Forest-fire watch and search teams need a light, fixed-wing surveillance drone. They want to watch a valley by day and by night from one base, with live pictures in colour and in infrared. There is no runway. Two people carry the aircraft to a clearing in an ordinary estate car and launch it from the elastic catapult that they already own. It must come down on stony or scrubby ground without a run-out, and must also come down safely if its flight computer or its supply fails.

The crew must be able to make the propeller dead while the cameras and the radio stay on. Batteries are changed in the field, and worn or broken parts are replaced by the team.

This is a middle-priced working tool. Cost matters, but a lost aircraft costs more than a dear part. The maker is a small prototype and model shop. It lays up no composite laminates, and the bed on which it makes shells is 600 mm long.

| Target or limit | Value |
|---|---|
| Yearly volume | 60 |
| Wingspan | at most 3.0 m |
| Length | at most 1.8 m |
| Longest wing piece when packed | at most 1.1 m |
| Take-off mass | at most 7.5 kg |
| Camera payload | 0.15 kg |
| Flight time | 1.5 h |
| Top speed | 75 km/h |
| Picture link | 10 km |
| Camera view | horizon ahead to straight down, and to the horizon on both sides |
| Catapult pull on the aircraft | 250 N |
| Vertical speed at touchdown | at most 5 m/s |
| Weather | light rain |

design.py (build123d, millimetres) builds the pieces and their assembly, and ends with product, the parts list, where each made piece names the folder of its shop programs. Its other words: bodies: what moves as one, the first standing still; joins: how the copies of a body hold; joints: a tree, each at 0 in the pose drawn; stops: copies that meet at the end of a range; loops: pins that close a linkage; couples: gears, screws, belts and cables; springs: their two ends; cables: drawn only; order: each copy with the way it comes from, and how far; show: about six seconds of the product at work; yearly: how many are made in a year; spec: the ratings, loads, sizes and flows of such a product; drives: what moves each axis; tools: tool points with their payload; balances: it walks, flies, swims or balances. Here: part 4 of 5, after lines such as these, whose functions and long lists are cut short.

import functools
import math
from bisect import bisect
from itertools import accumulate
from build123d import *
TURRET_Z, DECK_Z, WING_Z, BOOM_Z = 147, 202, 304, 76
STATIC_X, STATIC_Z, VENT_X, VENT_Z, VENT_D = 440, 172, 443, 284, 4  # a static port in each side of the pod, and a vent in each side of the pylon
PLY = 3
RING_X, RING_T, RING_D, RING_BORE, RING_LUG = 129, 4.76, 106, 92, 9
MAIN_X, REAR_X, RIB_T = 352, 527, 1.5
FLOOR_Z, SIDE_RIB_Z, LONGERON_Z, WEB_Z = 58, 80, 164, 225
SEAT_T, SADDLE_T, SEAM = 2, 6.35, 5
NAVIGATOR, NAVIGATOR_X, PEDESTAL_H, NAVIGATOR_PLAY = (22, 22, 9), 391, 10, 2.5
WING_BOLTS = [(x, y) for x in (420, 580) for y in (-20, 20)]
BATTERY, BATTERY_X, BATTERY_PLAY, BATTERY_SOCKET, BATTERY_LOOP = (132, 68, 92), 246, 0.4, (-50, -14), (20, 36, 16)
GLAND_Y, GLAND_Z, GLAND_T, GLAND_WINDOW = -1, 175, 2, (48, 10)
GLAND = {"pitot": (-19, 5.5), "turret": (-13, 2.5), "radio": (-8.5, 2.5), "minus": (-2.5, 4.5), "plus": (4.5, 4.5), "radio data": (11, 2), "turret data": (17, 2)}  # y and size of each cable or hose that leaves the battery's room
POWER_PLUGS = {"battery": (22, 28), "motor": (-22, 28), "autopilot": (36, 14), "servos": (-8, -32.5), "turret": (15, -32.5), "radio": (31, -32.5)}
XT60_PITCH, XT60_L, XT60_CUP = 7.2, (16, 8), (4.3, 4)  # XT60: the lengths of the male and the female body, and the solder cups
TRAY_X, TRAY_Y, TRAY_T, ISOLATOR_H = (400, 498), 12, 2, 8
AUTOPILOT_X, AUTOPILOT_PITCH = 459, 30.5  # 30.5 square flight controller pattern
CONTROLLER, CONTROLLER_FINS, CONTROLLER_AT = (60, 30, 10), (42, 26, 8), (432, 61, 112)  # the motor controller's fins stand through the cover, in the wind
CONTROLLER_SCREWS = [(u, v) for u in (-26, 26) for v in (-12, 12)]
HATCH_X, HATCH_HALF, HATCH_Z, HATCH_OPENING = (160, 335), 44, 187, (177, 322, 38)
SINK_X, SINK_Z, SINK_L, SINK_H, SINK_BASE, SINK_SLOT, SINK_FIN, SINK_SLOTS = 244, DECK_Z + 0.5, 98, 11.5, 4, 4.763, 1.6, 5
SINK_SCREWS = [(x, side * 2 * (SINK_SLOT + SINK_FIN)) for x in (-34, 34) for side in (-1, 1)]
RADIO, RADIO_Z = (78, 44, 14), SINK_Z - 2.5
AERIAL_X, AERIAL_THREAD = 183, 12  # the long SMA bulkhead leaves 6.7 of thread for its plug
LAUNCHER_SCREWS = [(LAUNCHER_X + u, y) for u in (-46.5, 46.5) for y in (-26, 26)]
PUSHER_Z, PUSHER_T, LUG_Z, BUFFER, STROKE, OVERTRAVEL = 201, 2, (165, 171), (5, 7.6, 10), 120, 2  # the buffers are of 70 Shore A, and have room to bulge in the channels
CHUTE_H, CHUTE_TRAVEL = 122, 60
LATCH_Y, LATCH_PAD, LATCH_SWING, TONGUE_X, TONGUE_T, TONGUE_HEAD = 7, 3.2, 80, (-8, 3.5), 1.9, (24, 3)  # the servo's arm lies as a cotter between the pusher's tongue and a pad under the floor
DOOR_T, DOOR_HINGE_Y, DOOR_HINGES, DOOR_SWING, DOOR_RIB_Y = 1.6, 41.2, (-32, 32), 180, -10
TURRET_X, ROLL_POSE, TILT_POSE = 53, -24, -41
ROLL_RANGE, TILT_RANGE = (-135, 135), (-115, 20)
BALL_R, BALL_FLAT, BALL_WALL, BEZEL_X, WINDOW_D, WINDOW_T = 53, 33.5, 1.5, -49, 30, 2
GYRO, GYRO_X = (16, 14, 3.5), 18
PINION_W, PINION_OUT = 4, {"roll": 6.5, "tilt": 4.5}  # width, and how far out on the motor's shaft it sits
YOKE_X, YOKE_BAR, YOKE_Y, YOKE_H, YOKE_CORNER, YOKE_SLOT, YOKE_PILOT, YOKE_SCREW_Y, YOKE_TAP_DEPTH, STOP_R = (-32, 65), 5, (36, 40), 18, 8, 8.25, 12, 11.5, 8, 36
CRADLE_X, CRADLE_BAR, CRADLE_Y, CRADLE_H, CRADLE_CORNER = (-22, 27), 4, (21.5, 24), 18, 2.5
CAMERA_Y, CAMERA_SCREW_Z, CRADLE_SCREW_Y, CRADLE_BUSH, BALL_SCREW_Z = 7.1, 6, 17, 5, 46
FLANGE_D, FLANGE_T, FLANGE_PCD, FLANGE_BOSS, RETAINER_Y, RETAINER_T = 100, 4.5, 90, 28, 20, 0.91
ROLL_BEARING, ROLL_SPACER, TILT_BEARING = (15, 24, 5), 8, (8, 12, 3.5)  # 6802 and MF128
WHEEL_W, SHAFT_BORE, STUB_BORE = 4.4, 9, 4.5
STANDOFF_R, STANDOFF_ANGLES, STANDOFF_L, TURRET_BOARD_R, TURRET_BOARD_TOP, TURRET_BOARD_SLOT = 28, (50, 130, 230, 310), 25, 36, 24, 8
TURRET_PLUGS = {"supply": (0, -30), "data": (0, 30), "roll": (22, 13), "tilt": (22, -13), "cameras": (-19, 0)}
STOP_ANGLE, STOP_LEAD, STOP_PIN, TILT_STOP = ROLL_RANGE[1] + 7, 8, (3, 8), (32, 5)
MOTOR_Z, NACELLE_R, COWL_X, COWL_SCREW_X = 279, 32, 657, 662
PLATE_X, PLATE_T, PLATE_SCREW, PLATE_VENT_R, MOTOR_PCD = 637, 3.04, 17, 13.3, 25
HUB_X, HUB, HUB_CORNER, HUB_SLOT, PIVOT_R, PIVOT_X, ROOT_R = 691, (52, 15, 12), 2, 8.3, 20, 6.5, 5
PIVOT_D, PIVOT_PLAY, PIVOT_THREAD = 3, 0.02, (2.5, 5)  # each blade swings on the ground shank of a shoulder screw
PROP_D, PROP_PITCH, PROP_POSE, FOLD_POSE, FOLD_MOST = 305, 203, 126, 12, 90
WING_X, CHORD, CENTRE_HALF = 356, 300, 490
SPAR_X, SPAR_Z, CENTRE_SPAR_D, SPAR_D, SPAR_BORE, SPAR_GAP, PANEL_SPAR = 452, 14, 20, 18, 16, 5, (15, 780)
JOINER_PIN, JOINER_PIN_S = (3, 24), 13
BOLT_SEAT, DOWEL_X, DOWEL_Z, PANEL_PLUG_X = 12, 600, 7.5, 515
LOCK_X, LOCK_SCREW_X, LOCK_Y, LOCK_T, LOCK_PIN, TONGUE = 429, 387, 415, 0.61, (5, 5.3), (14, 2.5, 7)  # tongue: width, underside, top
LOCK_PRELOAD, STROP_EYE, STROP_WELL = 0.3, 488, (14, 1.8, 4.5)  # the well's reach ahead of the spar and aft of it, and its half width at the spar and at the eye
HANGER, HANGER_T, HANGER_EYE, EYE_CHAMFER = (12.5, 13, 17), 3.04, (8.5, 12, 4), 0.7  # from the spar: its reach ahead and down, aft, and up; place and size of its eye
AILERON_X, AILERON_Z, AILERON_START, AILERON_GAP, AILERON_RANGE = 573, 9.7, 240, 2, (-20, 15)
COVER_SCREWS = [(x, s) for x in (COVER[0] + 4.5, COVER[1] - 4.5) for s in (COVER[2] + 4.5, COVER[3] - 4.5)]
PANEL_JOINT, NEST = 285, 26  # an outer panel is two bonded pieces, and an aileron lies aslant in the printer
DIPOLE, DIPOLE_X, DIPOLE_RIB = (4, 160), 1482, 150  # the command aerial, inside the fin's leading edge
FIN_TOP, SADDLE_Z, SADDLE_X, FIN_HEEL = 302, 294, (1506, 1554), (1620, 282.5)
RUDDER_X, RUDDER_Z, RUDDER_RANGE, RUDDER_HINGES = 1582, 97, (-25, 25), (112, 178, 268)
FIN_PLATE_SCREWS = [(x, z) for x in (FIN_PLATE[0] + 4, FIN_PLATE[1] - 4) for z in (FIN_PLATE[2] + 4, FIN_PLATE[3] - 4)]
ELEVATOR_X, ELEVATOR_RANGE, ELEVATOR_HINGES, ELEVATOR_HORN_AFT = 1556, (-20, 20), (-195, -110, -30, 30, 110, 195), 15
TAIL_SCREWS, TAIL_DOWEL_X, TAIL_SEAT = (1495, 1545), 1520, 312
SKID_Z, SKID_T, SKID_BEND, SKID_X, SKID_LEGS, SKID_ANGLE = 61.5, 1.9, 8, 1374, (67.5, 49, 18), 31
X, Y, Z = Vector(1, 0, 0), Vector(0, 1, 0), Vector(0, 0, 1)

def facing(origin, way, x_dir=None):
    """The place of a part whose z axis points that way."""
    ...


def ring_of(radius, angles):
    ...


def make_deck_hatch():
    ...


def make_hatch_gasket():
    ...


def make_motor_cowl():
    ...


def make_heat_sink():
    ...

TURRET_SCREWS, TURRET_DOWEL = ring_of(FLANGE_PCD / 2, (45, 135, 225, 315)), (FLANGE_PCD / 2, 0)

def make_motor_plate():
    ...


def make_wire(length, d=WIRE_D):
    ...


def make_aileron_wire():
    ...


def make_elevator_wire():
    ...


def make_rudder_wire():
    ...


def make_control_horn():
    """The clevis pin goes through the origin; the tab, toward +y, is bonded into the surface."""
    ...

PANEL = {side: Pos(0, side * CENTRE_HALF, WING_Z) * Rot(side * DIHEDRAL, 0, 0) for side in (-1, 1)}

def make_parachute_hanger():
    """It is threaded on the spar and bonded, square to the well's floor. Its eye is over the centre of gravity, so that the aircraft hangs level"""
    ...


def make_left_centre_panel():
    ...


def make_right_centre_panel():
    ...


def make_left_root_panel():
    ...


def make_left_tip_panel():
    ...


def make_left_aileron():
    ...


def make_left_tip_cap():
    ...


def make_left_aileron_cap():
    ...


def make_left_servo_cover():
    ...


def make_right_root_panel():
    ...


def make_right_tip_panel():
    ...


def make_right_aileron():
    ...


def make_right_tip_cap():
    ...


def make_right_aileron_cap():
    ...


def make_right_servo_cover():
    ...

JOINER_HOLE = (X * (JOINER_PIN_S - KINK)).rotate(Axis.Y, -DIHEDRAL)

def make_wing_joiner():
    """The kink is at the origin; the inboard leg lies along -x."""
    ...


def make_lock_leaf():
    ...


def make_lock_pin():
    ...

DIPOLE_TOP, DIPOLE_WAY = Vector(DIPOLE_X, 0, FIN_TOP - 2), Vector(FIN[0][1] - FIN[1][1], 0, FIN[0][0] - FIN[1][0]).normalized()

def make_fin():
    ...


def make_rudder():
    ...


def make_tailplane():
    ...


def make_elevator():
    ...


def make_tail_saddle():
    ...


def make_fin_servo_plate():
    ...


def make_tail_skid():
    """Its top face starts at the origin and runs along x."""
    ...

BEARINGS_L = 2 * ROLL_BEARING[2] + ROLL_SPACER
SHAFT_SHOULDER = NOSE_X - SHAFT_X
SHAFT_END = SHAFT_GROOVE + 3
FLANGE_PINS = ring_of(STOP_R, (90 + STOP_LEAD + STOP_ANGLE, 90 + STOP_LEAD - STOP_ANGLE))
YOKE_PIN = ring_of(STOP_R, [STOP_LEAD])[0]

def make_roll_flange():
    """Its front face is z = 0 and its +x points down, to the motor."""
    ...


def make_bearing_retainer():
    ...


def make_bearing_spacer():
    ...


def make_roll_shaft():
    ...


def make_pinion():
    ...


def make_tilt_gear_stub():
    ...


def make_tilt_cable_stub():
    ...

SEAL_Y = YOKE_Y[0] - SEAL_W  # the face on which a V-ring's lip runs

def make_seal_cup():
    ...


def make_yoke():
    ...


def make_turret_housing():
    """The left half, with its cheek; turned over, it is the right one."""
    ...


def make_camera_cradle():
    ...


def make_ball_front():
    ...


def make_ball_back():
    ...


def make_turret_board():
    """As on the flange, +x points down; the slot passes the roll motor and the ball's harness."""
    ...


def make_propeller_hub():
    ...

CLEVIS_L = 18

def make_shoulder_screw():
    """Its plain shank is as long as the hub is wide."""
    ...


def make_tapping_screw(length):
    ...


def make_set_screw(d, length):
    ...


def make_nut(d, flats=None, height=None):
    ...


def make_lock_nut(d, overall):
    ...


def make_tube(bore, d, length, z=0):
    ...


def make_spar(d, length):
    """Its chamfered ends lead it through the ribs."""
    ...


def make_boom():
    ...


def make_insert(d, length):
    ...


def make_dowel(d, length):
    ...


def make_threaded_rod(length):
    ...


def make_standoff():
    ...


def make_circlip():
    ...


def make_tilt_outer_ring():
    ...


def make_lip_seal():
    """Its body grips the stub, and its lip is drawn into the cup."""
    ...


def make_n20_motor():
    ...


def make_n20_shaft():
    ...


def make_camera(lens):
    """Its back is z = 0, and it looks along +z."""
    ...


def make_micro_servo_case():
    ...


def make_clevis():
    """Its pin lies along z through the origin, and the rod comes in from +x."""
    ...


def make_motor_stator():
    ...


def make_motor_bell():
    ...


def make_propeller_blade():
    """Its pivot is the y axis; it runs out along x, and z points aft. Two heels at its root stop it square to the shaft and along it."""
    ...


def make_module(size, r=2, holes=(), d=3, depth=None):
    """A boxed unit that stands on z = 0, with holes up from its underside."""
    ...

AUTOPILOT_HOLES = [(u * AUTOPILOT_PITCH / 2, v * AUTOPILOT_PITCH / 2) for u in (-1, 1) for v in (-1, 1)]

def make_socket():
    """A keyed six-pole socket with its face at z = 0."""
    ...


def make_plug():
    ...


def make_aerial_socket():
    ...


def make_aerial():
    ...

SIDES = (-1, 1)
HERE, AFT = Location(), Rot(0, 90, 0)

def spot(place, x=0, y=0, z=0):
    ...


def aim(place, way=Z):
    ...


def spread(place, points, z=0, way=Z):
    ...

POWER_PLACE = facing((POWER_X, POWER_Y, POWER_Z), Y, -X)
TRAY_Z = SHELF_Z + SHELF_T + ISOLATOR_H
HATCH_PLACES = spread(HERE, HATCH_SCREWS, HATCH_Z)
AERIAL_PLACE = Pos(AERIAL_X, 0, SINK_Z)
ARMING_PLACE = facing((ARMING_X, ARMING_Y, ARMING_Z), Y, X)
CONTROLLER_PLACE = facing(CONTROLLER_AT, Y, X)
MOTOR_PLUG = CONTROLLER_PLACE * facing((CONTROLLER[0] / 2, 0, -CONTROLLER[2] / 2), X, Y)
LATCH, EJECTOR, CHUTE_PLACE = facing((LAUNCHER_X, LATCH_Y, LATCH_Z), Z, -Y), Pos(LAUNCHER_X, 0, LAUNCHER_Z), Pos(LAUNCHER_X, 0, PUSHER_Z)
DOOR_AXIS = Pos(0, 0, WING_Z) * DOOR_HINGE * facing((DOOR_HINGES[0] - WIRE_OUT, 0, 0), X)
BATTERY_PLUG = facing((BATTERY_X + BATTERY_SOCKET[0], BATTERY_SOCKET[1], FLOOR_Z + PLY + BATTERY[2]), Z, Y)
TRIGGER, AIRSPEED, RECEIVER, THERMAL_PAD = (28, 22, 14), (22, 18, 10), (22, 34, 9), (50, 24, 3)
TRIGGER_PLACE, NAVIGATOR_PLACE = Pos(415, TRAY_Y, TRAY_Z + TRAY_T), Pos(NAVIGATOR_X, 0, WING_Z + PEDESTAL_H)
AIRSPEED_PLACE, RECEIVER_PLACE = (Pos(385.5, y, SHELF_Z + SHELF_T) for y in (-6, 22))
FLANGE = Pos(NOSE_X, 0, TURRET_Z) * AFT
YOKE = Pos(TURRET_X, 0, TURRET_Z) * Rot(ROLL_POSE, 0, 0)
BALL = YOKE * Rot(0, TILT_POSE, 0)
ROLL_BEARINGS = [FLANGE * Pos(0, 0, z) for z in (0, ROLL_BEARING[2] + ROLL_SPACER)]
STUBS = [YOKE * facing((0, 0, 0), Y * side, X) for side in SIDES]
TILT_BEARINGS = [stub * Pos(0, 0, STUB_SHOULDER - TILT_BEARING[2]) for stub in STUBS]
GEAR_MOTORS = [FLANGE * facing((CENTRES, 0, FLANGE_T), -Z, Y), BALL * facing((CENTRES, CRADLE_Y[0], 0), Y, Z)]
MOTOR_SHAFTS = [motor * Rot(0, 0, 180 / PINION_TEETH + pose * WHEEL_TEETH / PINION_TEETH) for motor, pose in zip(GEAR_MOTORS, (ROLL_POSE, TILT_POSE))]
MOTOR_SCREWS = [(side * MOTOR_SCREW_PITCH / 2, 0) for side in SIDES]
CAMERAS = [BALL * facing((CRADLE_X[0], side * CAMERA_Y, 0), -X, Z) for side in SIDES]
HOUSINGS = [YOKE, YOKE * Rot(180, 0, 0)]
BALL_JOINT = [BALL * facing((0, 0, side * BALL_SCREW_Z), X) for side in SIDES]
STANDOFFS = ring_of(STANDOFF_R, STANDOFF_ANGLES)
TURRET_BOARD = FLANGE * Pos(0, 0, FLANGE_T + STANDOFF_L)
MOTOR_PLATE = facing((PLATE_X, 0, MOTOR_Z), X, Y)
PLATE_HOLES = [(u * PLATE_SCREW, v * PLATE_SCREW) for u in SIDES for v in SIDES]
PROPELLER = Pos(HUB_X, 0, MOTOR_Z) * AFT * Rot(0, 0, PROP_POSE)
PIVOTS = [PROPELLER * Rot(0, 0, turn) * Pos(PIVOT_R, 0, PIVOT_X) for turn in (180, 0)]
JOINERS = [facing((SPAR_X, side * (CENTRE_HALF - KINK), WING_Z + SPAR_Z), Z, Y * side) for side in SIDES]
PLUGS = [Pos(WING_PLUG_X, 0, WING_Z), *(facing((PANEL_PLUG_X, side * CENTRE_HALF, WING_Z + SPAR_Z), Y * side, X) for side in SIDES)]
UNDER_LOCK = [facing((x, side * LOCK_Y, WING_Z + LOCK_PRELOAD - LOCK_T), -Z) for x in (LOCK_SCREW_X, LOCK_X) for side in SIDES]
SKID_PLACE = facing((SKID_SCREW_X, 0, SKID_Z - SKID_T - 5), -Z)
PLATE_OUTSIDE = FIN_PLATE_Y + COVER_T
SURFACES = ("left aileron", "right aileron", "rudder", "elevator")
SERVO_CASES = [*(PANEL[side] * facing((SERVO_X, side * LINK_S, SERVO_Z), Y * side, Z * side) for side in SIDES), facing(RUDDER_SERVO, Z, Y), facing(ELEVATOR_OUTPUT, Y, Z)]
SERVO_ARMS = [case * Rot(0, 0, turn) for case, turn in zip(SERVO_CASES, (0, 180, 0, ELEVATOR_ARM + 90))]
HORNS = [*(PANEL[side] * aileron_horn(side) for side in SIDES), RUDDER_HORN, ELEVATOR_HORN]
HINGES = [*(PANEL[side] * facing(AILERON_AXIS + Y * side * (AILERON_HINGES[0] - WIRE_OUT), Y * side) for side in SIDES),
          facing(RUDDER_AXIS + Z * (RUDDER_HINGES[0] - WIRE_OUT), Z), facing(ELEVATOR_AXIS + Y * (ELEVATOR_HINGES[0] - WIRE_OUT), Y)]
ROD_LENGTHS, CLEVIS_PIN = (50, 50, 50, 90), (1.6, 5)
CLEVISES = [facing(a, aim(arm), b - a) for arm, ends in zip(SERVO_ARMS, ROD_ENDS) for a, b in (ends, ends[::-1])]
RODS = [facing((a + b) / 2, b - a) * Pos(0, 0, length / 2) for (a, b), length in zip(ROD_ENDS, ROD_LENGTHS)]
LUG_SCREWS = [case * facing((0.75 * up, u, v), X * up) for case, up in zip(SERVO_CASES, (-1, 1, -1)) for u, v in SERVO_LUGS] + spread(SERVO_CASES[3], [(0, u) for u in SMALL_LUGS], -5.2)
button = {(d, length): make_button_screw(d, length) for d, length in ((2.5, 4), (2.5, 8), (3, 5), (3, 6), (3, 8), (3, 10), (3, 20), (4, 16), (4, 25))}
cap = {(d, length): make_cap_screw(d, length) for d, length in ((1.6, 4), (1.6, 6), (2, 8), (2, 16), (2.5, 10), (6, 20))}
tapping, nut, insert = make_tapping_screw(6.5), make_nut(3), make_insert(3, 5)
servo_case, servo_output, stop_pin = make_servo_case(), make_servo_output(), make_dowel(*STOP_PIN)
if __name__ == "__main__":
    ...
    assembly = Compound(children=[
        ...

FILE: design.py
        NAVIGATOR_PLACE * make_module(NAVIGATOR),  # Satellite receiver-1
        TRIGGER_PLACE * make_module(TRIGGER),  # Parachute trigger-1
        AIRSPEED_PLACE * make_module(AIRSPEED),  # Airspeed sensor-1
        RECEIVER_PLACE * make_module(RECEIVER),  # Command receiver-1

        HERE * make_deck_hatch(),  # Deck hatch-1
        Pos(0, 0, HATCH_Z) * make_hatch_gasket(),  # Hatch gasket-1
        *[place * insert for place in HATCH_PLACES],  # Hatch insert
        *[place * Pos(0, 0, 4) * button[3, 8] for place in HATCH_PLACES],  # Hatch screw
        Pos(SINK_X, 0, SINK_Z) * make_heat_sink(),  # Heat sink-1
        Pos(SINK_X, 0, RADIO_Z) * make_module(THERMAL_PAD),  # Thermal pad-1
        Pos(SINK_X, 0, RADIO_Z - RADIO[2]) * make_module(RADIO, 3, SINK_SCREWS, 3.4),  # Video radio-1
        *[place * button[3, 20] for place in spread(Pos(SINK_X, 0, 0), SINK_SCREWS, RADIO_Z - RADIO[2], -Z)],  # Radio screw
        AERIAL_PLACE * make_aerial_socket(),  # Aerial socket-1
        facing((AERIAL_X, 0, RADIO_Z - 1), -Z) * make_nut(6.35, 7.9, 1.8),  # Aerial nut-1
        AERIAL_PLACE * Pos(0, 0, 12) * make_aerial(),  # Aerial-1

        FLANGE * make_roll_flange(),  # Roll flange-1
        *[place * button[3, 10] for place in spread(FLANGE, TURRET_SCREWS, 0, -Z)],  # Turret screw
        FLANGE * Pos(*TURRET_DOWEL) * stop_pin,  # Turret dowel-1
        *[place * stop_pin for place in [*spread(FLANGE, FLANGE_PINS, -STOP_PIN[1] / 2), YOKE * facing((YOKE_X[1] - STOP_PIN[1] / 2, *YOKE_PIN), X)]],  # Stop pin
        *[place * make_tube(18.3, *ROLL_BEARING[1:]) for place in ROLL_BEARINGS],  # Roll bearing outer ring
        *[place * make_tube(ROLL_BEARING[0], 17.9, ROLL_BEARING[2]) for place in ROLL_BEARINGS],  # Roll bearing inner ring
        FLANGE * Pos(0, 0, ROLL_BEARING[2]) * make_bearing_spacer(),  # Bearing spacer-1
        FLANGE * Pos(0, 0, -RETAINER_T) * make_bearing_retainer(),  # Bearing retainer-1
        *[place * button[2.5, 4] for place in spread(FLANGE, [(0, side * RETAINER_Y) for side in SIDES], -RETAINER_T, -Z)],  # Retainer screw
        YOKE * Pos(YOKE_X[1], 0, 0) * AFT * make_roll_shaft(),  # Roll shaft-1
        FLANGE * Pos(0, 0, SHAFT_END - SHAFT_SHOULDER - 30) * make_tube(SHAFT_BORE - 1.7, SHAFT_BORE + 0.3, 30),  # Shaft liner-1
        FLANGE * Pos(0, 0, BEARINGS_L) * make_circlip(),  # Circlip-1
        *[place * make_n20_motor() for place in GEAR_MOTORS],  # Gear motor
        *[place * make_n20_shaft() for place in MOTOR_SHAFTS],  # Gear motor shaft
        *[place * Pos(0, 0, out) * make_pinion() for place, out in zip(MOTOR_SHAFTS, PINION_OUT.values())],  # Pinion
        *[place * cap[1.6, 6] for place in spread(GEAR_MOTORS[0], MOTOR_SCREWS, FLANGE_T)],  # Roll motor screw
        *[place * cap[1.6, 4] for place in spread(GEAR_MOTORS[1], MOTOR_SCREWS, CRADLE_Y[1] - CRADLE_Y[0])],  # Tilt motor screw
        *[place * make_standoff() for place in spread(FLANGE, STANDOFFS, FLANGE_T)],  # Standoff
        TURRET_BOARD * make_turret_board(),  # Turret board-1
        *[place * button[3, 6] for place in spread(TURRET_BOARD, STANDOFFS, 1.6)],  # Turret board screw
        YOKE * make_yoke(),  # Yoke-1
        *[YOKE * facing((YOKE_X[1] - YOKE_BAR, side * YOKE_SCREW_Y, 0), -X) * cap[2.5, 10] for side in SIDES],  # Yoke screw
        *[place * make_turret_housing() for place in HOUSINGS],  # Turret housing
        *[place * facing((YOKE_X[0] - 2.5, -sum(YOKE_Y) / 2, 0), -X) * cap[2, 8] for place in HOUSINGS],  # Cheek screw
        *[place * facing((YOKE_X[1] - YOKE_BAR / 2, -YOKE_Y[1] - 11, 0), -Y) * cap[2, 16] for place in HOUSINGS],  # Housing screw
        STUBS[0] * make_tilt_cable_stub(),  # Tilt cable stub-1
        STUBS[1] * make_tilt_gear_stub(),  # Tilt gear stub-1
        *[place * Pos(0, 0, YOKE_Y[1]) * make_nut(8, 11, 4) for place in STUBS],  # Stub nut
        *[place * make_seal_cup() for place in STUBS],  # Seal cup
        *[place * Pos(0, 0, SEAL_Y) * make_lip_seal() for place in STUBS],  # Lip seal
        *[place * make_tilt_outer_ring() for place in TILT_BEARINGS],  # Tilt bearing outer ring
        *[place * make_tube(TILT_BEARING[0], 9.4, TILT_BEARING[2]) for place in TILT_BEARINGS],  # Tilt bearing inner ring
        BALL * make_camera_cradle(),  # Camera cradle-1
        *[camera * Pos(0, 0, -CRADLE_BAR) * make_tube(CRADLE_BUSH - 1.8, CRADLE_BUSH + 0.2, CRADLE_BAR) for camera in CAMERAS],  # Cradle bush
        CAMERAS[0] * make_camera(12),  # Daylight camera-1
        CAMERAS[1] * make_camera(12.5),  # Thermal camera-1
        BALL * facing((GYRO_X, -CRADLE_Y[0], 0), Y, X) * make_module(GYRO, 1),  # Rate gyro-1
        *[place * cap[2, 8] for camera in CAMERAS for place in spread(camera, [(side * CAMERA_SCREW_Z, 0) for side in SIDES], -CRADLE_BAR, -Z)],  # Camera screw
        *[BALL * facing((CRADLE_X[0] + CRADLE_BAR, side * CRADLE_SCREW_Y, 0), X) * make_tapping_screw(9.5) for side in SIDES],  # Cradle screw
        BALL * make_ball_front(),  # Ball front-1
        BALL * make_ball_back(),  # Ball back-1
        BALL * facing((BEZEL_X + 0.4, 0, 0), X) * make_wire(WINDOW_T, WINDOW_D),  # Window-1
        *[place * make_insert(2.5, 4) for place in BALL_JOINT],  # Ball insert
        *[place * Pos(0, 0, 4) * button[2.5, 8] for place in BALL_JOINT],  # Ball screw

        MOTOR_PLATE * make_motor_plate(),  # Motor plate-1
        *[place * insert for place in spread(MOTOR_PLATE, PLATE_HOLES)],  # Motor plate insert
        *[place * button[3, 8] for place in spread(MOTOR_PLATE, PLATE_HOLES, PLATE_T)],  # Motor plate screw
        *[place * button[3, 8] for place in spread(MOTOR_PLATE, ring_of(MOTOR_PCD / 2, (45, 135, 225, 315)), 0, -Z)],  # Motor screw
        MOTOR_PLATE * Pos(0, 0, PLATE_T) * make_motor_stator(),  # Motor stator-1
        PROPELLER * Pos(0, 0, PLATE_X + PLATE_T - HUB_X) * make_motor_bell(),  # Motor bell-1
        Pos(COWL_X, 0, MOTOR_Z) * AFT * make_motor_cowl(),  # Motor cowl-1
        *[facing((COWL_SCREW_X, side * NACELLE_R, MOTOR_Z), Y * side) * tapping for side in SIDES],  # Cowl screw
        PROPELLER * make_propeller_hub(),  # Propeller hub-1
        PROPELLER * facing((0, 7, 5), Y) * make_set_screw(4, 5),  # Hub set screw-1
        PROPELLER * Pos(0, 0, HUB[2]) * make_lock_nut(5, 6.2),  # Hub nut-1
        *[place * Rot(0, -FOLD_POSE, 0) * make_propeller_blade() for place in PIVOTS],  # Propeller blade
        *[place * facing((0, HUB[1] / 2, 0), Y) * make_shoulder_screw() for place in PIVOTS],  # Blade screw
        *[place * facing((0, -HUB[1] / 2, 0), -Y) * make_lock_nut(PIVOT_THREAD[0], 2.75) for place in PIVOTS],  # Blade nut

        facing((REAR_X, 0, BOOM_Z), X, Y) * make_boom(),  # Boom-1
        HERE * make_fin(),  # Fin-1
        facing(DIPOLE_TOP, DIPOLE_WAY) * make_dowel(*DIPOLE),  # Command aerial-1
        HERE * make_rudder(),  # Rudder-1
        HINGES[2] * make_rudder_wire(),  # Rudder wire-1
        HERE * make_fin_servo_plate(),  # Fin servo plate-1
        *[facing((x, PLATE_OUTSIDE, z), Y) * tapping for x, z in FIN_PLATE_SCREWS],  # Fin plate screw
        Pos(0, 0, SADDLE_Z) * make_tail_saddle(),  # Tail saddle-1
        Pos(TAIL_DOWEL_X, 0, SADDLE_Z - 4) * make_dowel(3, 16),  # Tail dowel-1
        *[Pos(x, 0, z) * make_insert(4, 8) for x, z in zip(TAIL_SCREWS, (FIN_TOP, SADDLE_Z))],  # Tail insert
        Pos(TAIL_SCREWS[0], 0, TAIL_SEAT) * button[4, 16],  # Front tail screw-1
        Pos(TAIL_SCREWS[1], 0, TAIL_SEAT) * button[4, 25],  # Rear tail screw-1
        HERE * make_tailplane(),  # Tailplane-1
        HERE * make_elevator(),  # Elevator-1
        HINGES[3] * make_elevator_wire(),  # Elevator wire-1
        Pos(SKID_X, 0, SKID_Z) * make_tail_skid(),  # Tail skid-1
        SKID_PLACE * insert,  # Skid insert-1
        SKID_PLACE * button[3, 8],  # Skid screw-1

        Pos(0, 0, WING_Z) * make_left_centre_panel(),  # Left centre panel-1
        Pos(0, 0, WING_Z) * make_right_centre_panel(),  # Right centre panel-1
        facing((SPAR_X, SPAR_GAP - CENTRE_HALF, WING_Z + SPAR_Z), Y) * make_spar(CENTRE_SPAR_D, 2 * (CENTRE_HALF - SPAR_GAP)),  # Centre spar-1
        facing((SPAR_X, HANGER_T / 2, WING_Z + SPAR_Z), -Y, X) * make_parachute_hanger(),  # Parachute hanger-1
        *[place * cap[6, 20] for place in spread(HERE, WING_BOLTS, WING_Z + BOLT_SEAT)],  # Wing bolt
        *[place * make_socket() for place in PLUGS],  # Wing socket
        *[place * make_plug() for place in PLUGS],  # Wing plug
        *[Pos(LOCK_X, side * LOCK_Y, WING_Z + LOCK_PRELOAD - LOCK_T) * make_lock_leaf() for side in SIDES],  # Lock leaf
        *[Pos(LOCK_X, side * LOCK_Y, WING_Z + LOCK_PRELOAD) * make_lock_pin() for side in SIDES],  # Lock pin
        *[place * Pos(0, 0, -LOCK_T) * insert for place in UNDER_LOCK[:2]],  # Lock insert
        *[place * button[3, 5] for place in UNDER_LOCK],  # Lock screw
        *[place * make_wing_joiner() for place in JOINERS],  # Wing joiner
        *[place * facing(JOINER_HOLE - Y * JOINER_PIN[1] / 2, Y) * make_dowel(*JOINER_PIN) for place in JOINERS],  # Joiner pin
        *[facing((DOWEL_X, side * (CENTRE_HALF - 15), WING_Z + DOWEL_Z), Y * side) * make_dowel(5, 30) for side in SIDES],  # Wing dowel

        *[PANEL[side] * facing((SPAR_X, side * PANEL_SPAR[0], SPAR_Z), Y * side) * make_spar(SPAR_D, PANEL_SPAR[1] - PANEL_SPAR[0]) for side in SIDES],  # Outer spar
        PANEL[-1] * make_left_root_panel(),  # Left root panel-1
        PANEL[1] * make_right_root_panel(),  # Right root panel-1
        PANEL[-1] * make_left_tip_panel(),  # Left tip panel-1
        PANEL[1] * make_right_tip_panel(),  # Right tip panel-1
        PANEL[-1] * make_left_tip_cap(),  # Left tip cap-1
        PANEL[1] * make_right_tip_cap(),  # Right tip cap-1
        PANEL[-1] * Rot(0, 0, -NEST) * make_left_aileron(),  # Left aileron-1
        PANEL[1] * Rot(0, 0, NEST) * make_right_aileron(),  # Right aileron-1
        PANEL[-1] * make_left_aileron_cap(),  # Left aileron cap-1
        PANEL[1] * make_right_aileron_cap(),  # Right aileron cap-1
        *[place * make_aileron_wire() for place in HINGES[:2]],  # Aileron wire
        PANEL[-1] * make_left_servo_cover(),  # Left servo cover-1
        PANEL[1] * make_right_servo_cover(),  # Right servo cover-1
        *[place * tapping for side in SIDES for place in spread(PANEL[side], [(x, side * s) for x, s in COVER_SCREWS], 0, -Z)],  # Cover screw

        *[place * servo_case for place in [*SERVO_CASES[:3], LATCH]],  # Servo case
        *[place * servo_output for place in [*SERVO_ARMS[:3], LATCH]],  # Servo output
        SERVO_CASES[3] * make_micro_servo_case(),  # Micro servo case-1
        SERVO_ARMS[3] * servo_output,  # Micro servo output-1
        *[place * tapping for place in LUG_SCREWS],  # Servo screw
        *[place * make_control_horn() for place in HORNS],  # Control horn
        *[place * make_threaded_rod(ROD_LENGTHS[0]) for place in RODS[:3]],  # Short pushrod
        RODS[3] * make_threaded_rod(ROD_LENGTHS[3]),  # Long pushrod-1
        *[place * make_clevis() for place in CLEVISES],  # Clevis
        *[place * facing((CLEVIS_L, 0, 0), X, Z) * make_nut(2.5) for place in CLEVISES],  # Clevis nut
        *[place * Pos(0, 0, -CLEVIS_PIN[1] / 2) * make_dowel(*CLEVIS_PIN) for place in CLEVISES],  # Clevis pin
    ])


# ---- The product

def xyz(v):
    return [round(c, 4) for c in Vector(v)]


def each(name, *numbers):
    """Those copies of a piece; with one number, the first so many."""
    return [f"{name}-{n}" for n in (numbers if len(numbers) > 1 else range(1, numbers[0] + 1))]


def ones(*names):
    return [name + "-1" for name in names]


def made(material, finish, *names, **more):
    return {name: {"folder": name.lower().replace(" ", "_"), "material": material, "finish": finish, **more} for name in names}


def stock(size, *names, **more):
    return {name: {"bought": size, **more} for name in names}


def unit(sold_as, material, finish, grams, threads=()):
    return {"bought": sold_as, "material": material, "finish": finish, "grams": grams, **({"threads": list(threads)} if threads else {})}


def thread(d, pitch, start, end, male=False):
    return {"male": male, "d": d, "pitch": pitch, "from": xyz(start), "to": xyz(end)}


def hinge(name, on, place, way=Z, span=None, **more):
    return {"name": name, "type": "hinge", "on": on, "moves": name, "at": xyz(spot(place)), "axis": xyz(aim(place, way)), **({"range": list(span)} if span else {}), **more}


def put(copies, way=None, travel=30, **more):
    return {"put": [copies] if isinstance(copies, str) else copies, **({"from": xyz(way), "travel": travel} if way else {}), **more}


def moved_in(copies, *moves):
    return put(copies, path=[xyz(move) for move in moves])


def group(name, *steps):
    return {"group": name, "steps": list(steps)}


def lead(d, colour, *points, on="airframe"):
    """A cable through those points; one that lies on another body is given with that body's name."""
    return {"d": d, "finish": colour + " rubber", "through": [[p[0], xyz(p[1])] if isinstance(p, tuple) and len(p) == 2 else [on, xyz(p)] for p in points]}


POD_PAINT, WING_PAINT, WHITE_PAINT, BLACK, BLACK_METAL = "#e4e6e9 paint", "#b9bbbb paint", "#f0f0ee paint", "black plastic", "#18181a anodised"
GEAR_MOTOR = "micro metal gear motor N20, 12 V, 60 rpm, encoder"
WING_SERVO = "thin wing servo 30 x 10, metal gears, 6 V 1.5 A, 0.6 N m, with aluminium arm"
MICRO_SERVO = "micro servo 23.5 x 8, metal gears, 6 V 1 A, 0.4 N m, with aluminium arm"
MOTOR = "brushless outrunner motor 3520, 500 KV, 22 V 800 W, shaft 5"
MOTOR_SHAFT_END = HUB_X - PLATE_X - PLATE_T + HUB[2]
SIDE_NAMES = ("Left", "Right")

PIECES = {
    **made("PA12", POD_PAINT, "Left pod half", "Right pod half", "Tail cone", "Deck hatch", "Bay cover", "Motor cowl", "Fin", "Rudder", "Fin servo plate", "Turret housing", "Ball front", "Ball back"),
    **made("PA12", WING_PAINT, "Tailplane", "Elevator", "Parachute door", *(f"{side} {part}" for side in SIDE_NAMES for part in ("centre panel", "root panel", "tip panel", "aileron", "servo cover"))),
    **made("PA12", WHITE_PAINT, *(f"{side} {part}" for side in SIDE_NAMES for part in ("tip cap", "aileron cap"))),
    **made("PA12", "black paint", "Inlet grille", "Tail saddle"),
    **made("PA12", "white plastic", "Launcher tube", "Launcher floor", "Pusher", "Avionics shelf"),
    **made("rubber", "black rubber", "Pusher buffer"),
    **made("foam", "#2a4644 plastic", "Belly pad"),
    **made("foam", BLACK, "Hatch gasket", "Bay gasket", "Cable gland"),
    **made("plywood", "birch", "Main frame", "Rear frame", "Battery floor", "Avionics tray"),
    **made("phenolic laminate", WHITE_PAINT, "Control horn"),
    **made("aluminium 6061-T6", "aluminium", "Nose ring", "Wing saddle", "Motor plate", "Lock pin", "Roll flange", "Bearing spacer", "Bearing retainer", "Seal cup", "Yoke", "Camera cradle"),
    **made("aluminium 7075-T6", "aluminium", "Roll shaft", "Tilt gear stub", "Tilt cable stub"),
    **made("aluminium 7075-T6", "#4a4a44 anodised aluminium", "Wing joiner"),  # its hard coat insulates it from the carbon spars
    **made("aluminium 6061-T6", BLACK_METAL, "Heat sink"),
    **made("aluminium 7075-T6", "#d9822b anodised aluminium", "Propeller hub"),
    **made("brass C360", "brass", "Pinion"),
    **made("stainless steel 304", "stainless steel", "Pitot tube", "Ejector spring", "Parachute hanger"),
    **made("stainless steel 304", "dark grey paint", "Pusher tongue"),  # a dry film of PTFE lets the latch arm slide off its jaw
    **made("stainless spring steel 301", "stainless steel", "Door wire", "Aileron wire", "Rudder wire", "Elevator wire"),
    **made("stainless steel 304", "black paint", "Launch hook"),
    **made("stainless spring steel 301", "#77755f paint", "Tail skid"),
    **made("stainless spring steel 301", "black paint", "Lock leaf", flexible=True),
    **made("FR4", "green", "Power board", "Turret board"),

    **stock("ISO7380 M2.5x4", "Retainer screw"),
    **stock("ISO7380 M2.5x8", "Ball screw"),
    **stock("ISO7380 M3x5", "Tray screw"),
    **stock("ISO7380 M3x5", "Lock screw", finish="blackened steel"),
    **stock("ISO7380 M3x6", "Autopilot screw", "Turret board screw", "Power board screw", "Controller screw", "Shelf screw"),
    **stock("ISO7380 M3x8", "Hook screw", "Hatch screw", "Bay screw", "Launcher screw", "Motor plate screw", "Motor screw", "Skid screw"),
    **stock("ISO7380 M3x10", "Turret screw"),
    **stock("ISO7380 M3x20", "Radio screw"),
    **stock("ISO7380 M4x16", "Front tail screw"),
    **stock("ISO7380 M4x25", "Rear tail screw"),
    **stock("ISO4762 M1.6x4", "Tilt motor screw"),
    **stock("ISO4762 M1.6x6", "Roll motor screw"),
    **stock("ISO4762 M2x8", "Camera screw"),
    **stock("ISO4762 M2x8", "Cheek screw", finish="blackened steel"),
    **stock("ISO4762 M2x16", "Housing screw"),
    **stock("ISO4762 M2.5x10", "Yoke screw"),
    **stock("ISO4026 M4x5", "Hub set screw"),
    **stock("TAPPING 2.2x6.5", "Arming socket screw", "Cowl screw", "Fin plate screw", "Cover screw", "Servo screw", "Latch screw"),
    **stock("TAPPING 2.2x9.5", "Cradle screw", "Launcher floor screw"),
    **stock("ISO4032 M2.5", "Clevis nut"),
    **stock("ISO4032 M3", "Isolator nut"),
    **stock("ISO10511 M2.5", "Blade nut"),
    **stock("ISO7040 M5", "Hub nut"),
    **stock("INSERT M2.5x4", "Ball insert"),
    **stock("INSERT M3x5", "Hook insert", "Hatch insert", "Bay insert", "Shelf insert", "Power board insert", "Motor plate insert", "Lock insert", "Skid insert"),
    **stock("INSERT M4x8", "Tail insert"),
    **stock("ISO2338 3x8", "Stop pin", "Turret dowel"),
    **stock("ISO2338 3x16", "Tail dowel"),
    **stock("ISO2338 3x24", "Joiner pin"),
    **stock("ISO2338 5x30", "Wing dowel"),
    **stock("ROD M2.5x50", "Short pushrod"),
    **stock("ROD M2.5x90", "Long pushrod"),
    **stock("MAGNET 6x3", "Door magnet"),
    **stock("BEARING 6802", "Roll bearing outer ring", "Roll bearing inner ring"),
    "Tilt bearing outer ring": unit("flanged ball bearing MF128-2RS, 8 x 12 x 3.5", "stainless steel 420", "steel", 0.8),
    "Tilt bearing inner ring": unit("flanged ball bearing MF128-2RS, 8 x 12 x 3.5", "stainless steel 420", "steel", 0.4),
    "Circlip": {**unit("shaft circlip DIN 471 15 x 1, groove 14.3 x 1.1", "spring steel", "blackened spring steel", 0.718), "flexible": True},
    "Stub nut": unit("thin nut M8x0.75, hexagon 11, 4 thick, brass", "brass", "brass", 1.8, [thread(8, 0.75, (0, 0, 0), (0, 0, 4))]),
    "Aerial nut": unit("thin panel nut 1/4-36, hexagon 7.9, 1.8 thick, brass", "brass", "brass", 0.35, [thread(6.35, 0.706, (0, 0, 0), (0, 0, 1.8))]),
    "Blade screw": unit("socket shoulder screw 3 x 15, M2.5, class 12.9, ground shank", "steel", "blackened steel", 1.3, [thread(PIVOT_THREAD[0], 0.45, (0, 0, -HUB[1]), (0, 0, -HUB[1] - PIVOT_THREAD[1]), True)]),
    "Standoff": unit("male-female hexagon standoff M3 x 25 + 5, nylon", "PA6", BLACK, 0.75, [thread(3, 0.5, (0, 0, 0), (0, 0, -5), True), thread(3, 0.5, (0, 0, STANDOFF_L), (0, 0, STANDOFF_L - 7))]),
    "Isolator": unit("rubber vibration mount 8 x 8 M3, stud and tapped hole", "rubber", "black rubber", 1.6, [thread(3, 0.5, (0, 0, 0), (0, 0, -6), True), thread(3, 0.5, (0, 0, ISOLATOR_H), (0, 0, ISOLATOR_H - 4))]),
    "Wing bolt": unit("nylon socket cap screw M6 x 20", "PA6", "white plastic", 1.1, [thread(6, 1, (0, 0, 0), (0, 0, -20), True)]),
    "Lip seal": unit("V-ring seal V-12A for a 12 shaft, 4.5 wide as fitted", "rubber NBR", "black rubber", 0.6),
    "Shaft liner": unit("silicone cable bush 9.3 x 7.3, 30 long", "silicone", "black rubber", 0.9),
    "Cradle bush": unit("silicone cable bush 5.2 x 3.2, 4 long", "silicone", "black rubber", 0.06),
    "Clevis": unit("clevis M2.5 for a 1.6 pin, glass-filled nylon", "PA6-GF30", BLACK, 0.4, [thread(2.5, 0.45, (CLEVIS_L, 0, 0), (8, 0, 0))]),
    "Clevis pin": unit("barbed pin 1.6 x 5 for a nylon clevis", "steel", "steel", 0.08),
    "Boom": unit("carbon fibre tube 22 x 20, 963 long, ends slotted", "carbon fibre", POD_PAINT, 98),
    "Centre spar": unit("carbon fibre tube 20 x 16, 970 long", "carbon fibre", BLACK, 170),
    "Outer spar": unit("carbon fibre tube 18 x 16, 765 long", "carbon fibre", BLACK, 63),
    "Window": unit("multispectral zinc sulphide window 30 x 2", "glass", "#14181c plastic", 5.8),
    "Propeller blade": unit("folding propeller blade 12 x 8, 8 root, 3 pivot", "PA6-GF30", "#a9adb0 plastic", 10),
    "Motor stator": unit(MOTOR, "steel", BLACK_METAL, 135, [thread(3, 0.5, (x, y, 0), (x, y, 6)) for x, y in ring_of(MOTOR_PCD / 2, (45, 135, 225, 315))]),
    "Motor bell": unit(MOTOR, "steel", BLACK_METAL, 80, [thread(5, 0.8, (0, 0, MOTOR_SHAFT_END - 2), (0, 0, MOTOR_SHAFT_END + 7.5), True)]),
    "Gear motor": unit(GEAR_MOTOR, "steel", "zinc steel", 10.5, [thread(1.6, 0.35, (x, y, 0), (x, y, -1.5)) for x, y in MOTOR_SCREWS]),
    "Gear motor shaft": unit(GEAR_MOTOR, "steel", "steel", 1.5),
    "Servo case": unit(WING_SERVO, "aluminium", BLACK, 23),
    "Servo output": unit(WING_SERVO, "aluminium", "aluminium", 2),
    "Micro servo case": unit(MICRO_SERVO, "aluminium", BLACK, 8),
    "Micro servo output": unit(MICRO_SERVO, "aluminium", "aluminium", 2),
    "Daylight camera": unit("colour camera module 5 MP, 12 V 1.5 W", "aluminium", BLACK, 12, [thread(2, 0.4, (side * CAMERA_SCREW_Z, 0, 0), (side * CAMERA_SCREW_Z, 0, 5)) for side in SIDES]),
    "Thermal camera": unit("thermal camera core 256 x 192, 12 V 1 W", "aluminium", BLACK, 14, [thread(2, 0.4, (side * CAMERA_SCREW_Z, 0, 0), (side * CAMERA_SCREW_Z, 0, 5)) for side in SIDES]),
    "Rate gyro": unit("three-axis rate gyro and accelerometer module, 3.3 V 0.01 W", "FR4", BLACK, 1.5),
    "Battery": unit("lithium polymer battery pack 6S, 22.2 V 14 Ah 70 A, in a hard shell with lifting loop and XT60 socket, with protection board and thermistor", "aluminium", "#2d5fa8 plastic", 1780),
    "Battery plug": unit("XT60 plug, right-angled, 60 A", "PA6", "yellow plastic", 7),
    "Battery strap": {**unit("hook-and-loop battery strap 20 x 400", "webbing", BLACK, 7), "flexible": True},
    "Parachute": unit("annular parachute 1.8 m for 7 kg at 4.5 m/s, with riser and strop, in a bag with a pilot chute of 0.25 m", "fabric", "#e2571e plastic", 260),
    "Parachute trigger": unit("parachute trigger with throttle cut-off, its own cell and charger, 5 V 0.5 W, output 6 V 2 A", "FR4", "#e2571e plastic", 18),
    "Autopilot": unit("fixed-wing flight controller with gyros, accelerometers and two servo rails, 5 V 2 W", "FR4", "#1c1c1c plastic", 28, [thread(3, 0.5, (x, y, 0), (x, y, 6)) for x, y in AUTOPILOT_HOLES]),
    "Satellite receiver": unit("GNSS receiver with patch aerial and compass, 5 V 0.2 W", "FR4", "#b8a47c plastic", 10),
    "Airspeed sensor": unit("air data sensor, 1 psi differential and barometer, with pitot and static barbs, 5 V 0.03 W", "FR4", BLACK, 5),
    "Command receiver": unit("command radio receiver 900 MHz, 5 V 0.5 W", "FR4", BLACK, 9),
    "Command aerial": unit("sleeve dipole aerial 900 MHz, 4 x 160", "TPE", BLACK, 5),
    "Motor controller": unit("brushless speed controller 6S 60 A with brake, 6 V logic input, heat sink and MR60 socket", "aluminium", "#8c1c1c plastic", 55, [thread(3, 0.5, (u, v, 0), (u, v, -6)) for u, v in CONTROLLER_SCREWS]),
    "Motor plug": unit("MR60 plug, 3 poles, 60 A", "PA6", "yellow plastic", 5),
    "XT60 male": unit("XT60 connector, male, 60 A", "PA6", "yellow plastic", 3.4),
    "XT60 female": unit("XT60 connector, female, 60 A", "PA6", "yellow plastic", 3.4),
    "Video radio": unit("video and data radio 2.4 GHz, 12 V 7 W", "aluminium", "aluminium", 68),
    "Thermal pad": unit("thermal pad 50 x 24 x 3", "silicone", "#6f8fb0 plastic", 8),
    "Aerial socket": unit("aerial mount with M5 stud and long SMA bulkhead jack", "brass", POD_PAINT, 7, [thread(6.35, 0.706, (0, 0, 0), (0, 0, -AERIAL_THREAD), True), thread(5, 0.8, (0, 0, 12), (0, 0, 18), True)]),
    "Aerial": unit("whip aerial 2.4 GHz, M5", "TPE", BLACK, 5, [thread(5, 0.8, (0, 0, 0), (0, 0, 6.5))]),
    "Arming socket": unit("XT60 panel socket, 60 A", "PA6", "yellow plastic", 6),
    "Arming plug": unit("XT60 shorting plug with pull ring, 60 A", "PA6", "red plastic", 7),
    "Wing socket": unit("keyed socket, 6 poles, 5 A", "PA6", "green plastic", 1.8),
    "Wing plug": unit("keyed plug, 6 poles, 5 A", "PA6", "green plastic", 1.8),
}
PIECES["Turret housing"]["inside"] = "black paint"
PIECES["Wing saddle"]["threads"] = [thread(d, pitch, (x, y, 0), (x, y, SADDLE_T)) for d, pitch, places in ((6, 1, WING_BOLTS), (3, 0.5, LAUNCHER_SCREWS)) for x, y in places]
PIECES["Nose ring"]["threads"] = [thread(3, 0.5, (x, y, 0), (x, y, RING_T)) for x, y in TURRET_SCREWS]

SERVO_CASE_COPIES, SERVO_OUTPUT_COPIES = ([*each(f"Servo {part}", 3), f"Micro servo {part}-1"] for part in ("case", "output"))
ROD_COPIES = [*each("Short pushrod", 3), "Long pushrod-1"]
SURFACE_COPIES = [ones("Left aileron", "Left aileron cap"), ones("Right aileron", "Right aileron cap"), ones("Rudder"), ones("Elevator")]

BODIES = {
    "airframe": ones("Left pod half"),
    "turret roll": [*ones("Roll shaft", "Shaft liner", "Circlip", "Yoke", "Tilt cable stub", "Tilt gear stub"), "Stop pin-3",
                    *(copy for name in ("Roll bearing inner ring", "Yoke screw", "Turret housing", "Cheek screw", "Housing screw", "Stub nut", "Lip seal", "Tilt bearing inner ring") for copy in each(name, 2))],
    "turret tilt": [*ones("Camera cradle", "Daylight camera", "Thermal camera", "Rate gyro", "Ball front", "Ball back", "Window"), "Gear motor-2", *each("Camera screw", 4),
                    *(copy for name in ("Tilt bearing outer ring", "Cradle bush", "Tilt motor screw", "Cradle screw", "Ball insert", "Ball screw", "Seal cup") for copy in each(name, 2))],
    "roll pinion": ["Gear motor shaft-1", "Pinion-1"],
    "tilt pinion": ["Gear motor shaft-2", "Pinion-2"],
    "propeller": [*ones("Motor bell", "Propeller hub", "Hub set screw", "Hub nut"), *each("Blade screw", 2), *each("Blade nut", 2)],
    "first blade": ["Propeller blade-1"],
    "second blade": ["Propeller blade-2"],
    "parachute latch": ["Servo output-4"],
    "parachute door": ["Parachute door-1", *each("Door magnet", 3, 4)],
    "ejector": [*ones("Pusher", "Pusher tongue"), *each("Pusher buffer", 2)],
    "parachute": ["Parachute-1"],
    **{name: [*SURFACE_COPIES[k], f"Control horn-{k + 1}"] for k, name in enumerate(SURFACES)},
    **{name + " servo": [SERVO_OUTPUT_COPIES[k]] for k, name in enumerate(SURFACES)},
    **{name + " rod": [ROD_COPIES[k], *(copy for part in ("Clevis", "Clevis nut", "Clevis pin") for copy in each(part, 2 * k + 1, 2 * k + 2))] for k, name in enumerate(SURFACES)},
}

# Structure is bonded with epoxy. Plugs are bonded while mated, which sets them in line. Every screw in a metal thread goes in with thread locker.
# Nylon grows with heat and carbon doesn't: so each spar is bonded at one place only and slides in the other ribs, and the boom is bedded in elastic polyurethane.
BONDED = {
    "Left pod half-1": [*ones("Right pod half", "Nose ring", "Main frame", "Rear frame", "Battery floor", "Wing saddle", "Pitot tube", "Boom", "Tail cone", "Belly pad", "Inlet grille", "Wing socket")],
    "Right pod half-1": [*ones("Nose ring", "Main frame", "Rear frame", "Battery floor", "Wing saddle", "Pitot tube", "Boom", "Tail cone", "Belly pad", "Wing socket"), "Inlet grille-2"],
    "Boom-1": ones("Rear frame", "Fin"),
    "Main frame-1": ones("Cable gland"),
    "Pusher-1": ["Pusher tongue-1", *each("Pusher buffer", 2)],
    "Parachute door-1": each("Door magnet", 3, 4),
    # Each hinge wire is kept by a dab of glue at its end, and can be drawn out again
    "Fin-1": ones("Rudder wire", "Tail dowel", "Command aerial"),
    "Tailplane-1": ones("Elevator wire"),
    "Right centre panel-1": ones("Door wire"),
    # Sensors, receivers and trigger sit on adhesive pads, and pull off
    "Avionics shelf-1": ones("Airspeed sensor", "Command receiver"),
    "Avionics tray-1": ones("Parachute trigger"),
    "Satellite receiver-1": ones("Left pod half", "Right pod half"),
    "Camera cradle-1": ones("Rate gyro"),
    # Sink, aerial, hook, motor controller and arming socket are screwed on, and only bedded in sealant where they pass through the skin
    "Deck hatch-1": ones("Hatch gasket", "Heat sink", "Aerial socket"),
    "Launch hook-1": ones("Left pod half", "Right pod half"),
    "Bay cover-1": ones("Bay gasket", "Motor controller", "Arming socket"),
    "Video radio-1": ones("Thermal pad"),  # the pad is only tacky, and squeezed by a sixth
    "Ball front-1": ["Window-1", *each("Seal cup", 2)],
    **{f"Gear motor shaft-{k}": [f"Pinion-{k}"] for k in (1, 2)},
    "Left centre panel-1": [*ones("Right centre panel", "Wing plug"), *each("Door magnet", 2)],
    **{copies[0]: [*copies[1:], f"Control horn-{k + 1}"] for k, copies in enumerate(SURFACE_COPIES)},
    "Centre spar-1": ones("Left centre panel", "Right centre panel", "Parachute hanger"),  # at the two collars in the middle, and between them
    **{f"Wing socket-{k + 2}": ones(f"{side} centre panel") for k, side in enumerate(SIDE_NAMES)},
    **{f"Outer spar-{k + 1}": [f"{side} root panel-1", f"Wing joiner-{k + 1}"] for k, side in enumerate(SIDE_NAMES)},  # at the root's collar
    **{f"Wing joiner-{k}": [f"Joiner pin-{k}"] for k in (1, 2)},
    **{f"{side} root panel-1": [f"{side} tip panel-1", f"Wing dowel-{k + 1}", f"Wing plug-{k + 2}"] for k, side in enumerate(SIDE_NAMES)},
    **{f"{side} tip panel-1": [f"{side} tip cap-1", f"Aileron wire-{k + 1}"] for k, side in enumerate(SIDE_NAMES)},
}
# The inserts are knurled and melted in; seals and bushes are stretched or squeezed into place; the XT60 and MR60 plugs are gripped by their contacts
PRESSED = {
    "Left pod half-1": [*each("Hook insert", 2), *each("Hatch insert", 1, 3), *each("Motor plate insert", 1, 2), *each("Power board insert", 4)],
    "Right pod half-1": [*each("Hatch insert", 2, 4), *each("Motor plate insert", 3, 4), *each("Bay insert", 4), *each("Shelf insert", 2)],
    "Fin-1": [*each("Tail insert", 2), "Skid insert-1"],
    "Left centre panel-1": ["Lock insert-1"],
    "Right centre panel-1": ["Lock insert-2"],
    "Ball front-1": each("Ball insert", 2),
    "Roll flange-1": [*each("Stop pin", 2), "Turret dowel-1"],
    "Yoke-1": ["Stop pin-3"],
    "Camera cradle-1": [*each("Tilt bearing outer ring", 2), *each("Cradle bush", 2)],
    "Tilt cable stub-1": ["Lip seal-1"],
    "Tilt gear stub-1": ["Lip seal-2"],
    "Arming socket-1": ["Arming plug-1"],
    "Battery-1": ["Battery plug-1"],
    "Motor controller-1": ["Motor plug-1"],
    **{f"XT60 male-{k}": [f"XT60 female-{k}"] for k in (1, 2)},
    "Roll shaft-1": ["Shaft liner-1"],
    **{f"Clevis-{k}": [f"Clevis pin-{k}"] for k in range(1, 9)},
}
JOINS = [[a, b, how] for how, table in (("glue", BONDED), ("press", PRESSED)) for a, others in table.items() for b in others]
JOINS += [["Power board-1", half, "solder"] for half in ("XT60 male-1", "XT60 female-2")]
JOINS += [[strap, "Battery-1", "tie"] for strap in each("Battery strap", 2)]  # each strap goes round the pack and through the floor, and closes by hook and loop

SURFACE_RANGES = (AILERON_RANGE, AILERON_RANGE, RUDDER_RANGE, ELEVATOR_RANGE)
RELEASED = {"parachute latch": LATCH_SWING, "parachute door": DOOR_SWING}
JOINTS = [
    hinge("turret roll", "airframe", YOKE, X, [end - ROLL_POSE for end in ROLL_RANGE]),
    hinge("turret tilt", "turret roll", BALL, Y, [end - TILT_POSE for end in TILT_RANGE]),
    hinge("roll pinion", "airframe", GEAR_MOTORS[0], -Z),
    hinge("tilt pinion", "turret tilt", GEAR_MOTORS[1]),
    hinge("propeller", "airframe", PROPELLER),
    # Spinning throws the blades open and the airstream folds them
    *(hinge(name, "propeller", pivot, -Y, (-FOLD_POSE, FOLD_MOST - FOLD_POSE), holds_by="load") for name, pivot in zip(("first blade", "second blade"), PIVOTS)),
    *(hinge(name, "airframe", place, way, span) for name, place, way, span in zip(SURFACES, HINGES, (-Z, Z, Z, Z), SURFACE_RANGES)),
    *(hinge(name + " servo", "airframe", arm) for name, arm in zip(SURFACES, SERVO_ARMS)),
    *(hinge(name + " rod", name + " servo", clevis) for name, clevis in zip(SURFACES, CLEVISES[::2])),
    hinge("parachute latch", "airframe", LATCH, Z, (0, LATCH_SWING)),
    hinge("parachute door", "airframe", DOOR_AXIS, -Z, (0, DOOR_SWING), holds_by=["Door magnet-1", "Door magnet-3"]),
    {**hinge("ejector", "airframe", EJECTOR, Z, (-OVERTRAVEL, STROKE), after=RELEASED, holds_by=["Servo output-4", "Pusher tongue-1"]), "type": "slide"},
    {**hinge("parachute", "ejector", CHUTE_PLACE, Z, (0, CHUTE_TRAVEL), after={**RELEASED, "ejector": STROKE}, comes_out=True, holds_by="load"), "type": "slide"},  # it flies on, and the airstream takes it
]

# Supply and signals
#   22.2 V, 70 A: battery with its protection board, through the battery plug, the power board's shunt and the arming plug, to the motor controller (60 A), and by three phase leads to the motor (35 A).
#     Both pairs of heavy leads plug into the power board, and the phase leads into the controller. The battery plug is pulled before the pack is lifted out; pulling the arming plug stops the motor and leaves the avionics on.
#     Each of the four rails below has a converter of its own, and a fuse in a holder.
#   5 V, 1 A: power board to the autopilot (0.4 A), with the battery's voltage and current. It feeds the satellite receiver, the air data sensor, the command receiver and the trigger's charger (0.25 A).
#   6 V, 5 A, wing: power board to one of the autopilot's servo rails. Its outputs drive both aileron servos through the wing plugs (3 A if both stall).
#   6 V, 5 A, tail: power board to the other servo rail. Its outputs drive the rudder and elevator servos through the boom (2.5 A if both stall).
#   12 V, 3 A: power board to the video radio (0.6 A) and, behind a fuse of 1.5 A, to the turret board. That feeds both cameras (0.2 A); its DRV8848 drives the roll and the tilt motor
#     (0.35 A each if stalled). Its controller counts their encoders, steadies the view by the gyro in the ball, and sets the cameras by a serial line.
#   6 V, 2 A: the parachute trigger's own cell to the latch servo (1.5 A) and to the motor controller's logic (0.1 A). The throttle signal runs from the autopilot through the trigger to the controller.
#     On the emergency command, or in flight when the heartbeat or the 5 V rail is lost, the trigger cuts that signal off and sends its own for the brake, which shorts the windings and so needs no pack.
#     It opens the latch once the controller reports that the rotor has stopped, or after 1 s; the blades have then folded.
#   Serial lines join the autopilot to the turret board and to the radio; the cameras' video goes from the turret board to the radio. A coax joins the command receiver to its aerial in the fin.
#   The heavy leads and the servos' leads are drawn core by core; the other cables are bundles with their own return. Their small plugs and the static hose's tee aren't drawn

def on_power_board(plug, across=0, out=0):
    u, v = POWER_PLUGS[plug]
    return spot(POWER_PLACE, u + across, v, 1.6 + out)


def on_turret_board(plug, out=0, across=0):
    u, v = TURRET_PLUGS[plug]
    return spot(TURRET_BOARD, u, v + across, 1.6 + out)


def through_gland(name):
    return [(MAIN_X + x, GLAND[name][0], GLAND_Z) for x in (-9, -2, 6)]


def onto_header(header, y):
    """The last points of a lead that is plugged into the autopilot, so far from its middle."""
    return [(HEADERS[header] + (2 * header - 1) * out, TRAY_Y + y, HEADER_Z + up) for out, up in ((1.5, 11), (0, 0))]


def heavy_lead(colour, plug, side, *way):
    """From a solder cup of the XT60 that is plugged into the power board; side 1 is plus."""
    across = side * XT60_PITCH / 2 * (-1 if plug == "battery" else 1)
    return lead(4.5, colour, *(on_power_board(plug, across, sum(XT60_L) + XT60_CUP[1] + out) for out in (0, 5)), *way)


def phase_lead(colour, k):
    """It hangs in a loop behind the rear frame, so that the bay's cover can be drawn out."""
    (u, v), pole = ring_of(2.2, [210 - 120 * k])[0], 6 * (k - 1)
    start = [spot(MOTOR_PLUG, pole, 0, out) for out in (9, 13)]
    bay = [(x, y, CONTROLLER_AT[2] - pole * share) for x, y, share in ((485, 49, 0.9), (494, 35, 0.8), (510, 23, 0.7), (535, 20, 0.7))]
    loop = [(x + u * math.sin(turn), y + v, z - u * math.cos(turn)) for x, y, z, turn in ((572, 14, 104, 0), (598, 6, 118, 1), (602, 0, 150, 1.6), (594, 0, 190, 1.6), (595, 0, 226, 1.4), (611, 0, 255, 0.8))]
    return lead(3.6, colour, *start, *bay, *loop, *((x, v, MOTOR_Z - PLATE_VENT_R - u) for x in (629, PLATE_X + PLATE_T)))


def servo_lead(*points):
    """Minus, plus and signal, side by side."""
    return [lead(1.2, colour, *(Vector(p) + Vector(shift) for p in points)) for colour, shift in (("brown", (0.6, -0.6, 0)), ("red", (0, 0.6, -0.6)), ("orange", (-0.6, 0, 0.6)))]


def riser():
    """The parachute's line lies in the bag, and a soft shackle under the door joins it to the strop. Thrown up and drawn aft, it rises from the hanger at 25 degrees or more,
    over the propeller and the tailplane, and touches nothing on its way to the upright."""
    return lead(2.5, "white", ("parachute", spot(CHUTE_PLACE, -8, 0, CHUTE_H)), (STROP_EYE + 10, 0, STROP_Z), (STROP_EYE - 2, 0, STROP_Z))


def strop():
    """One end is spliced through the hanger, and the eye at the other lies on the bag."""
    x, z = SPAR_X + HANGER_EYE[0], WING_Z + SPAR_Z + HANGER_EYE[1]
    loop = [(x + u, y, z - u / 5) for u, y in ((12, -0.5), (7, -2.9), (2, -3), (0, -1.5), (0, 1.5), (2, 3), (7, 2.9), (12, 0.5))]
    eye = [(STROP_EYE - 6 + u, v, STROP_Z) for u, v in ring_of(6, range(225, 496, 45))]
    return lead(2.5, "white", *loop, *eye)


def into_the_ball(plug, k, *last):
    """The k-th of four leads: through the roll shaft, over the left arm and through the hollow stub."""
    u, v = ring_of(1.1, [45 + 90 * k])[0]
    over = [(80, 1.5 + u, v), (66, 1.5 + u, v), (59, -2 + u, 2 + v), (56 + u, -11, 6 + v), (52 + u, -26, 10 + v), (44 + u, -38, 12.5 + v), (30, -43 + u, 10 + v), (16, -48.3 + u, 4 + v), (6.5 + u, -50.3 + u, 1 + v),
            (0.8 + u, -47.3, v), (u, -43, v), (u, -30, v), (u, -21, v)]
    axis = (0, spot(YOKE, *over[0]).Y, spot(YOKE, *over[0]).Z)
    return lead(1.5, "black", on_turret_board(plug, 0, k), on_turret_board(plug, 10, k), (on_turret_board(plug, 22) + Vector(axis) + X * 170) / 2, Vector(axis) + X * 163, Vector(axis) + X * 150,
                *(("turret roll", spot(YOKE, *p)) for p in over), *(("turret tilt", spot(BALL, *p)) for p in last))


HEADERS, HEADER_Z = (AUTOPILOT_X - 22, AUTOPILOT_X + 22), TRAY_Z + TRAY_T + 17
BATTERY_TOP, RADIO_MIDDLE, STROP_Z = FLOOR_Z + PLY + BATTERY[2], RADIO_Z - RADIO[2] / 2, PUSHER_Z + CHUTE_H + 4
STATIC_TEE, DIPOLE_FOOT = Vector(STATIC_X, -34, STATIC_Z), DIPOLE_TOP + DIPOLE_WAY * DIPOLE[1]
ARMING_POLES = [[spot(ARMING_PLACE, side * XT60_PITCH / 2, 0, -13 - out) for out in (6, 0)] for side in SIDES]
CONTROLLER_POLES = [[spot(CONTROLLER_PLACE, -CONTROLLER[0] / 2 - out, side * 5, -CONTROLLER[2] / 2) for out in (5, 0)] for side in SIDES]
CABLES = [
    # The battery plug and its leads are laid aft over the deck while the pack is changed; nothing else crosses over the pack
    *(heavy_lead(colour, "battery", side, *way, *through_gland(name)[::-1], (325, -12 + 3.5 * side, 168), *((x, -25.5 + 2.5 * side, BATTERY_TOP + 6) for x in (300, 270, 234)),
                 *(spot(BATTERY_PLUG, side * XT60_PITCH / 2, out, 8) for out in (-13, -7)))
      for colour, name, side, way in (("red", "plus", 1, [(405, 1, 145), (391, 7, 159), (375, 5, 172)]), ("black", "minus", -1, [(398, -3, 144), (386, 0, 157), (373, -2, 171)]))),
    # The leads to the bay's cover have loops, so that it can be drawn out and they can be unplugged
    heavy_lead("red", "motor", 1, (446, -1, 150), (443, -1, 170), (440, 5, 186), (439, 17, 186), (441, 23, 170), (443, 25, 151), *ARMING_POLES[1]),
    lead(4.5, "red", *ARMING_POLES[0][::-1], (428, 29, 140), (410, 27, 136), (391, 33, 126), (387, 47, 118), *CONTROLLER_POLES[0]),
    heavy_lead("black", "motor", -1, (453, 0, 146), (446, 11, 153), (428, 14, 160), (405, 18, 154), (386, 24, 135), (380, 36, 116), (385, 50, 108), *CONTROLLER_POLES[1]),
    *(phase_lead(colour, k) for k, colour in enumerate(("red", "yellow", "blue"))),
    lead(2.5, "white", on_power_board("autopilot"), on_power_board("autopilot", 0, 12), (399, -23, 128), (418, -6, 130), *onto_header(0, -7.5)),
    lead(3, "red", on_power_board("servos"), on_power_board("servos", 0, 12), (436, -26.5, 92), (436, -24, 112), (435, -12, 127), *onto_header(0, -10.5)),

    lead(2.5, "red", on_power_board("turret"), on_power_board("turret", 0, 12), (407, -27, 92), (388, -26, 110), (372, -24, 140), (366, -15, 167), *through_gland("turret")[::-1],
         (330, -20, 168), (312, -36, 158), (290, -42, 152), (190, -42, 151), on_turret_board("supply", 14) + Z * 2, on_turret_board("supply")),
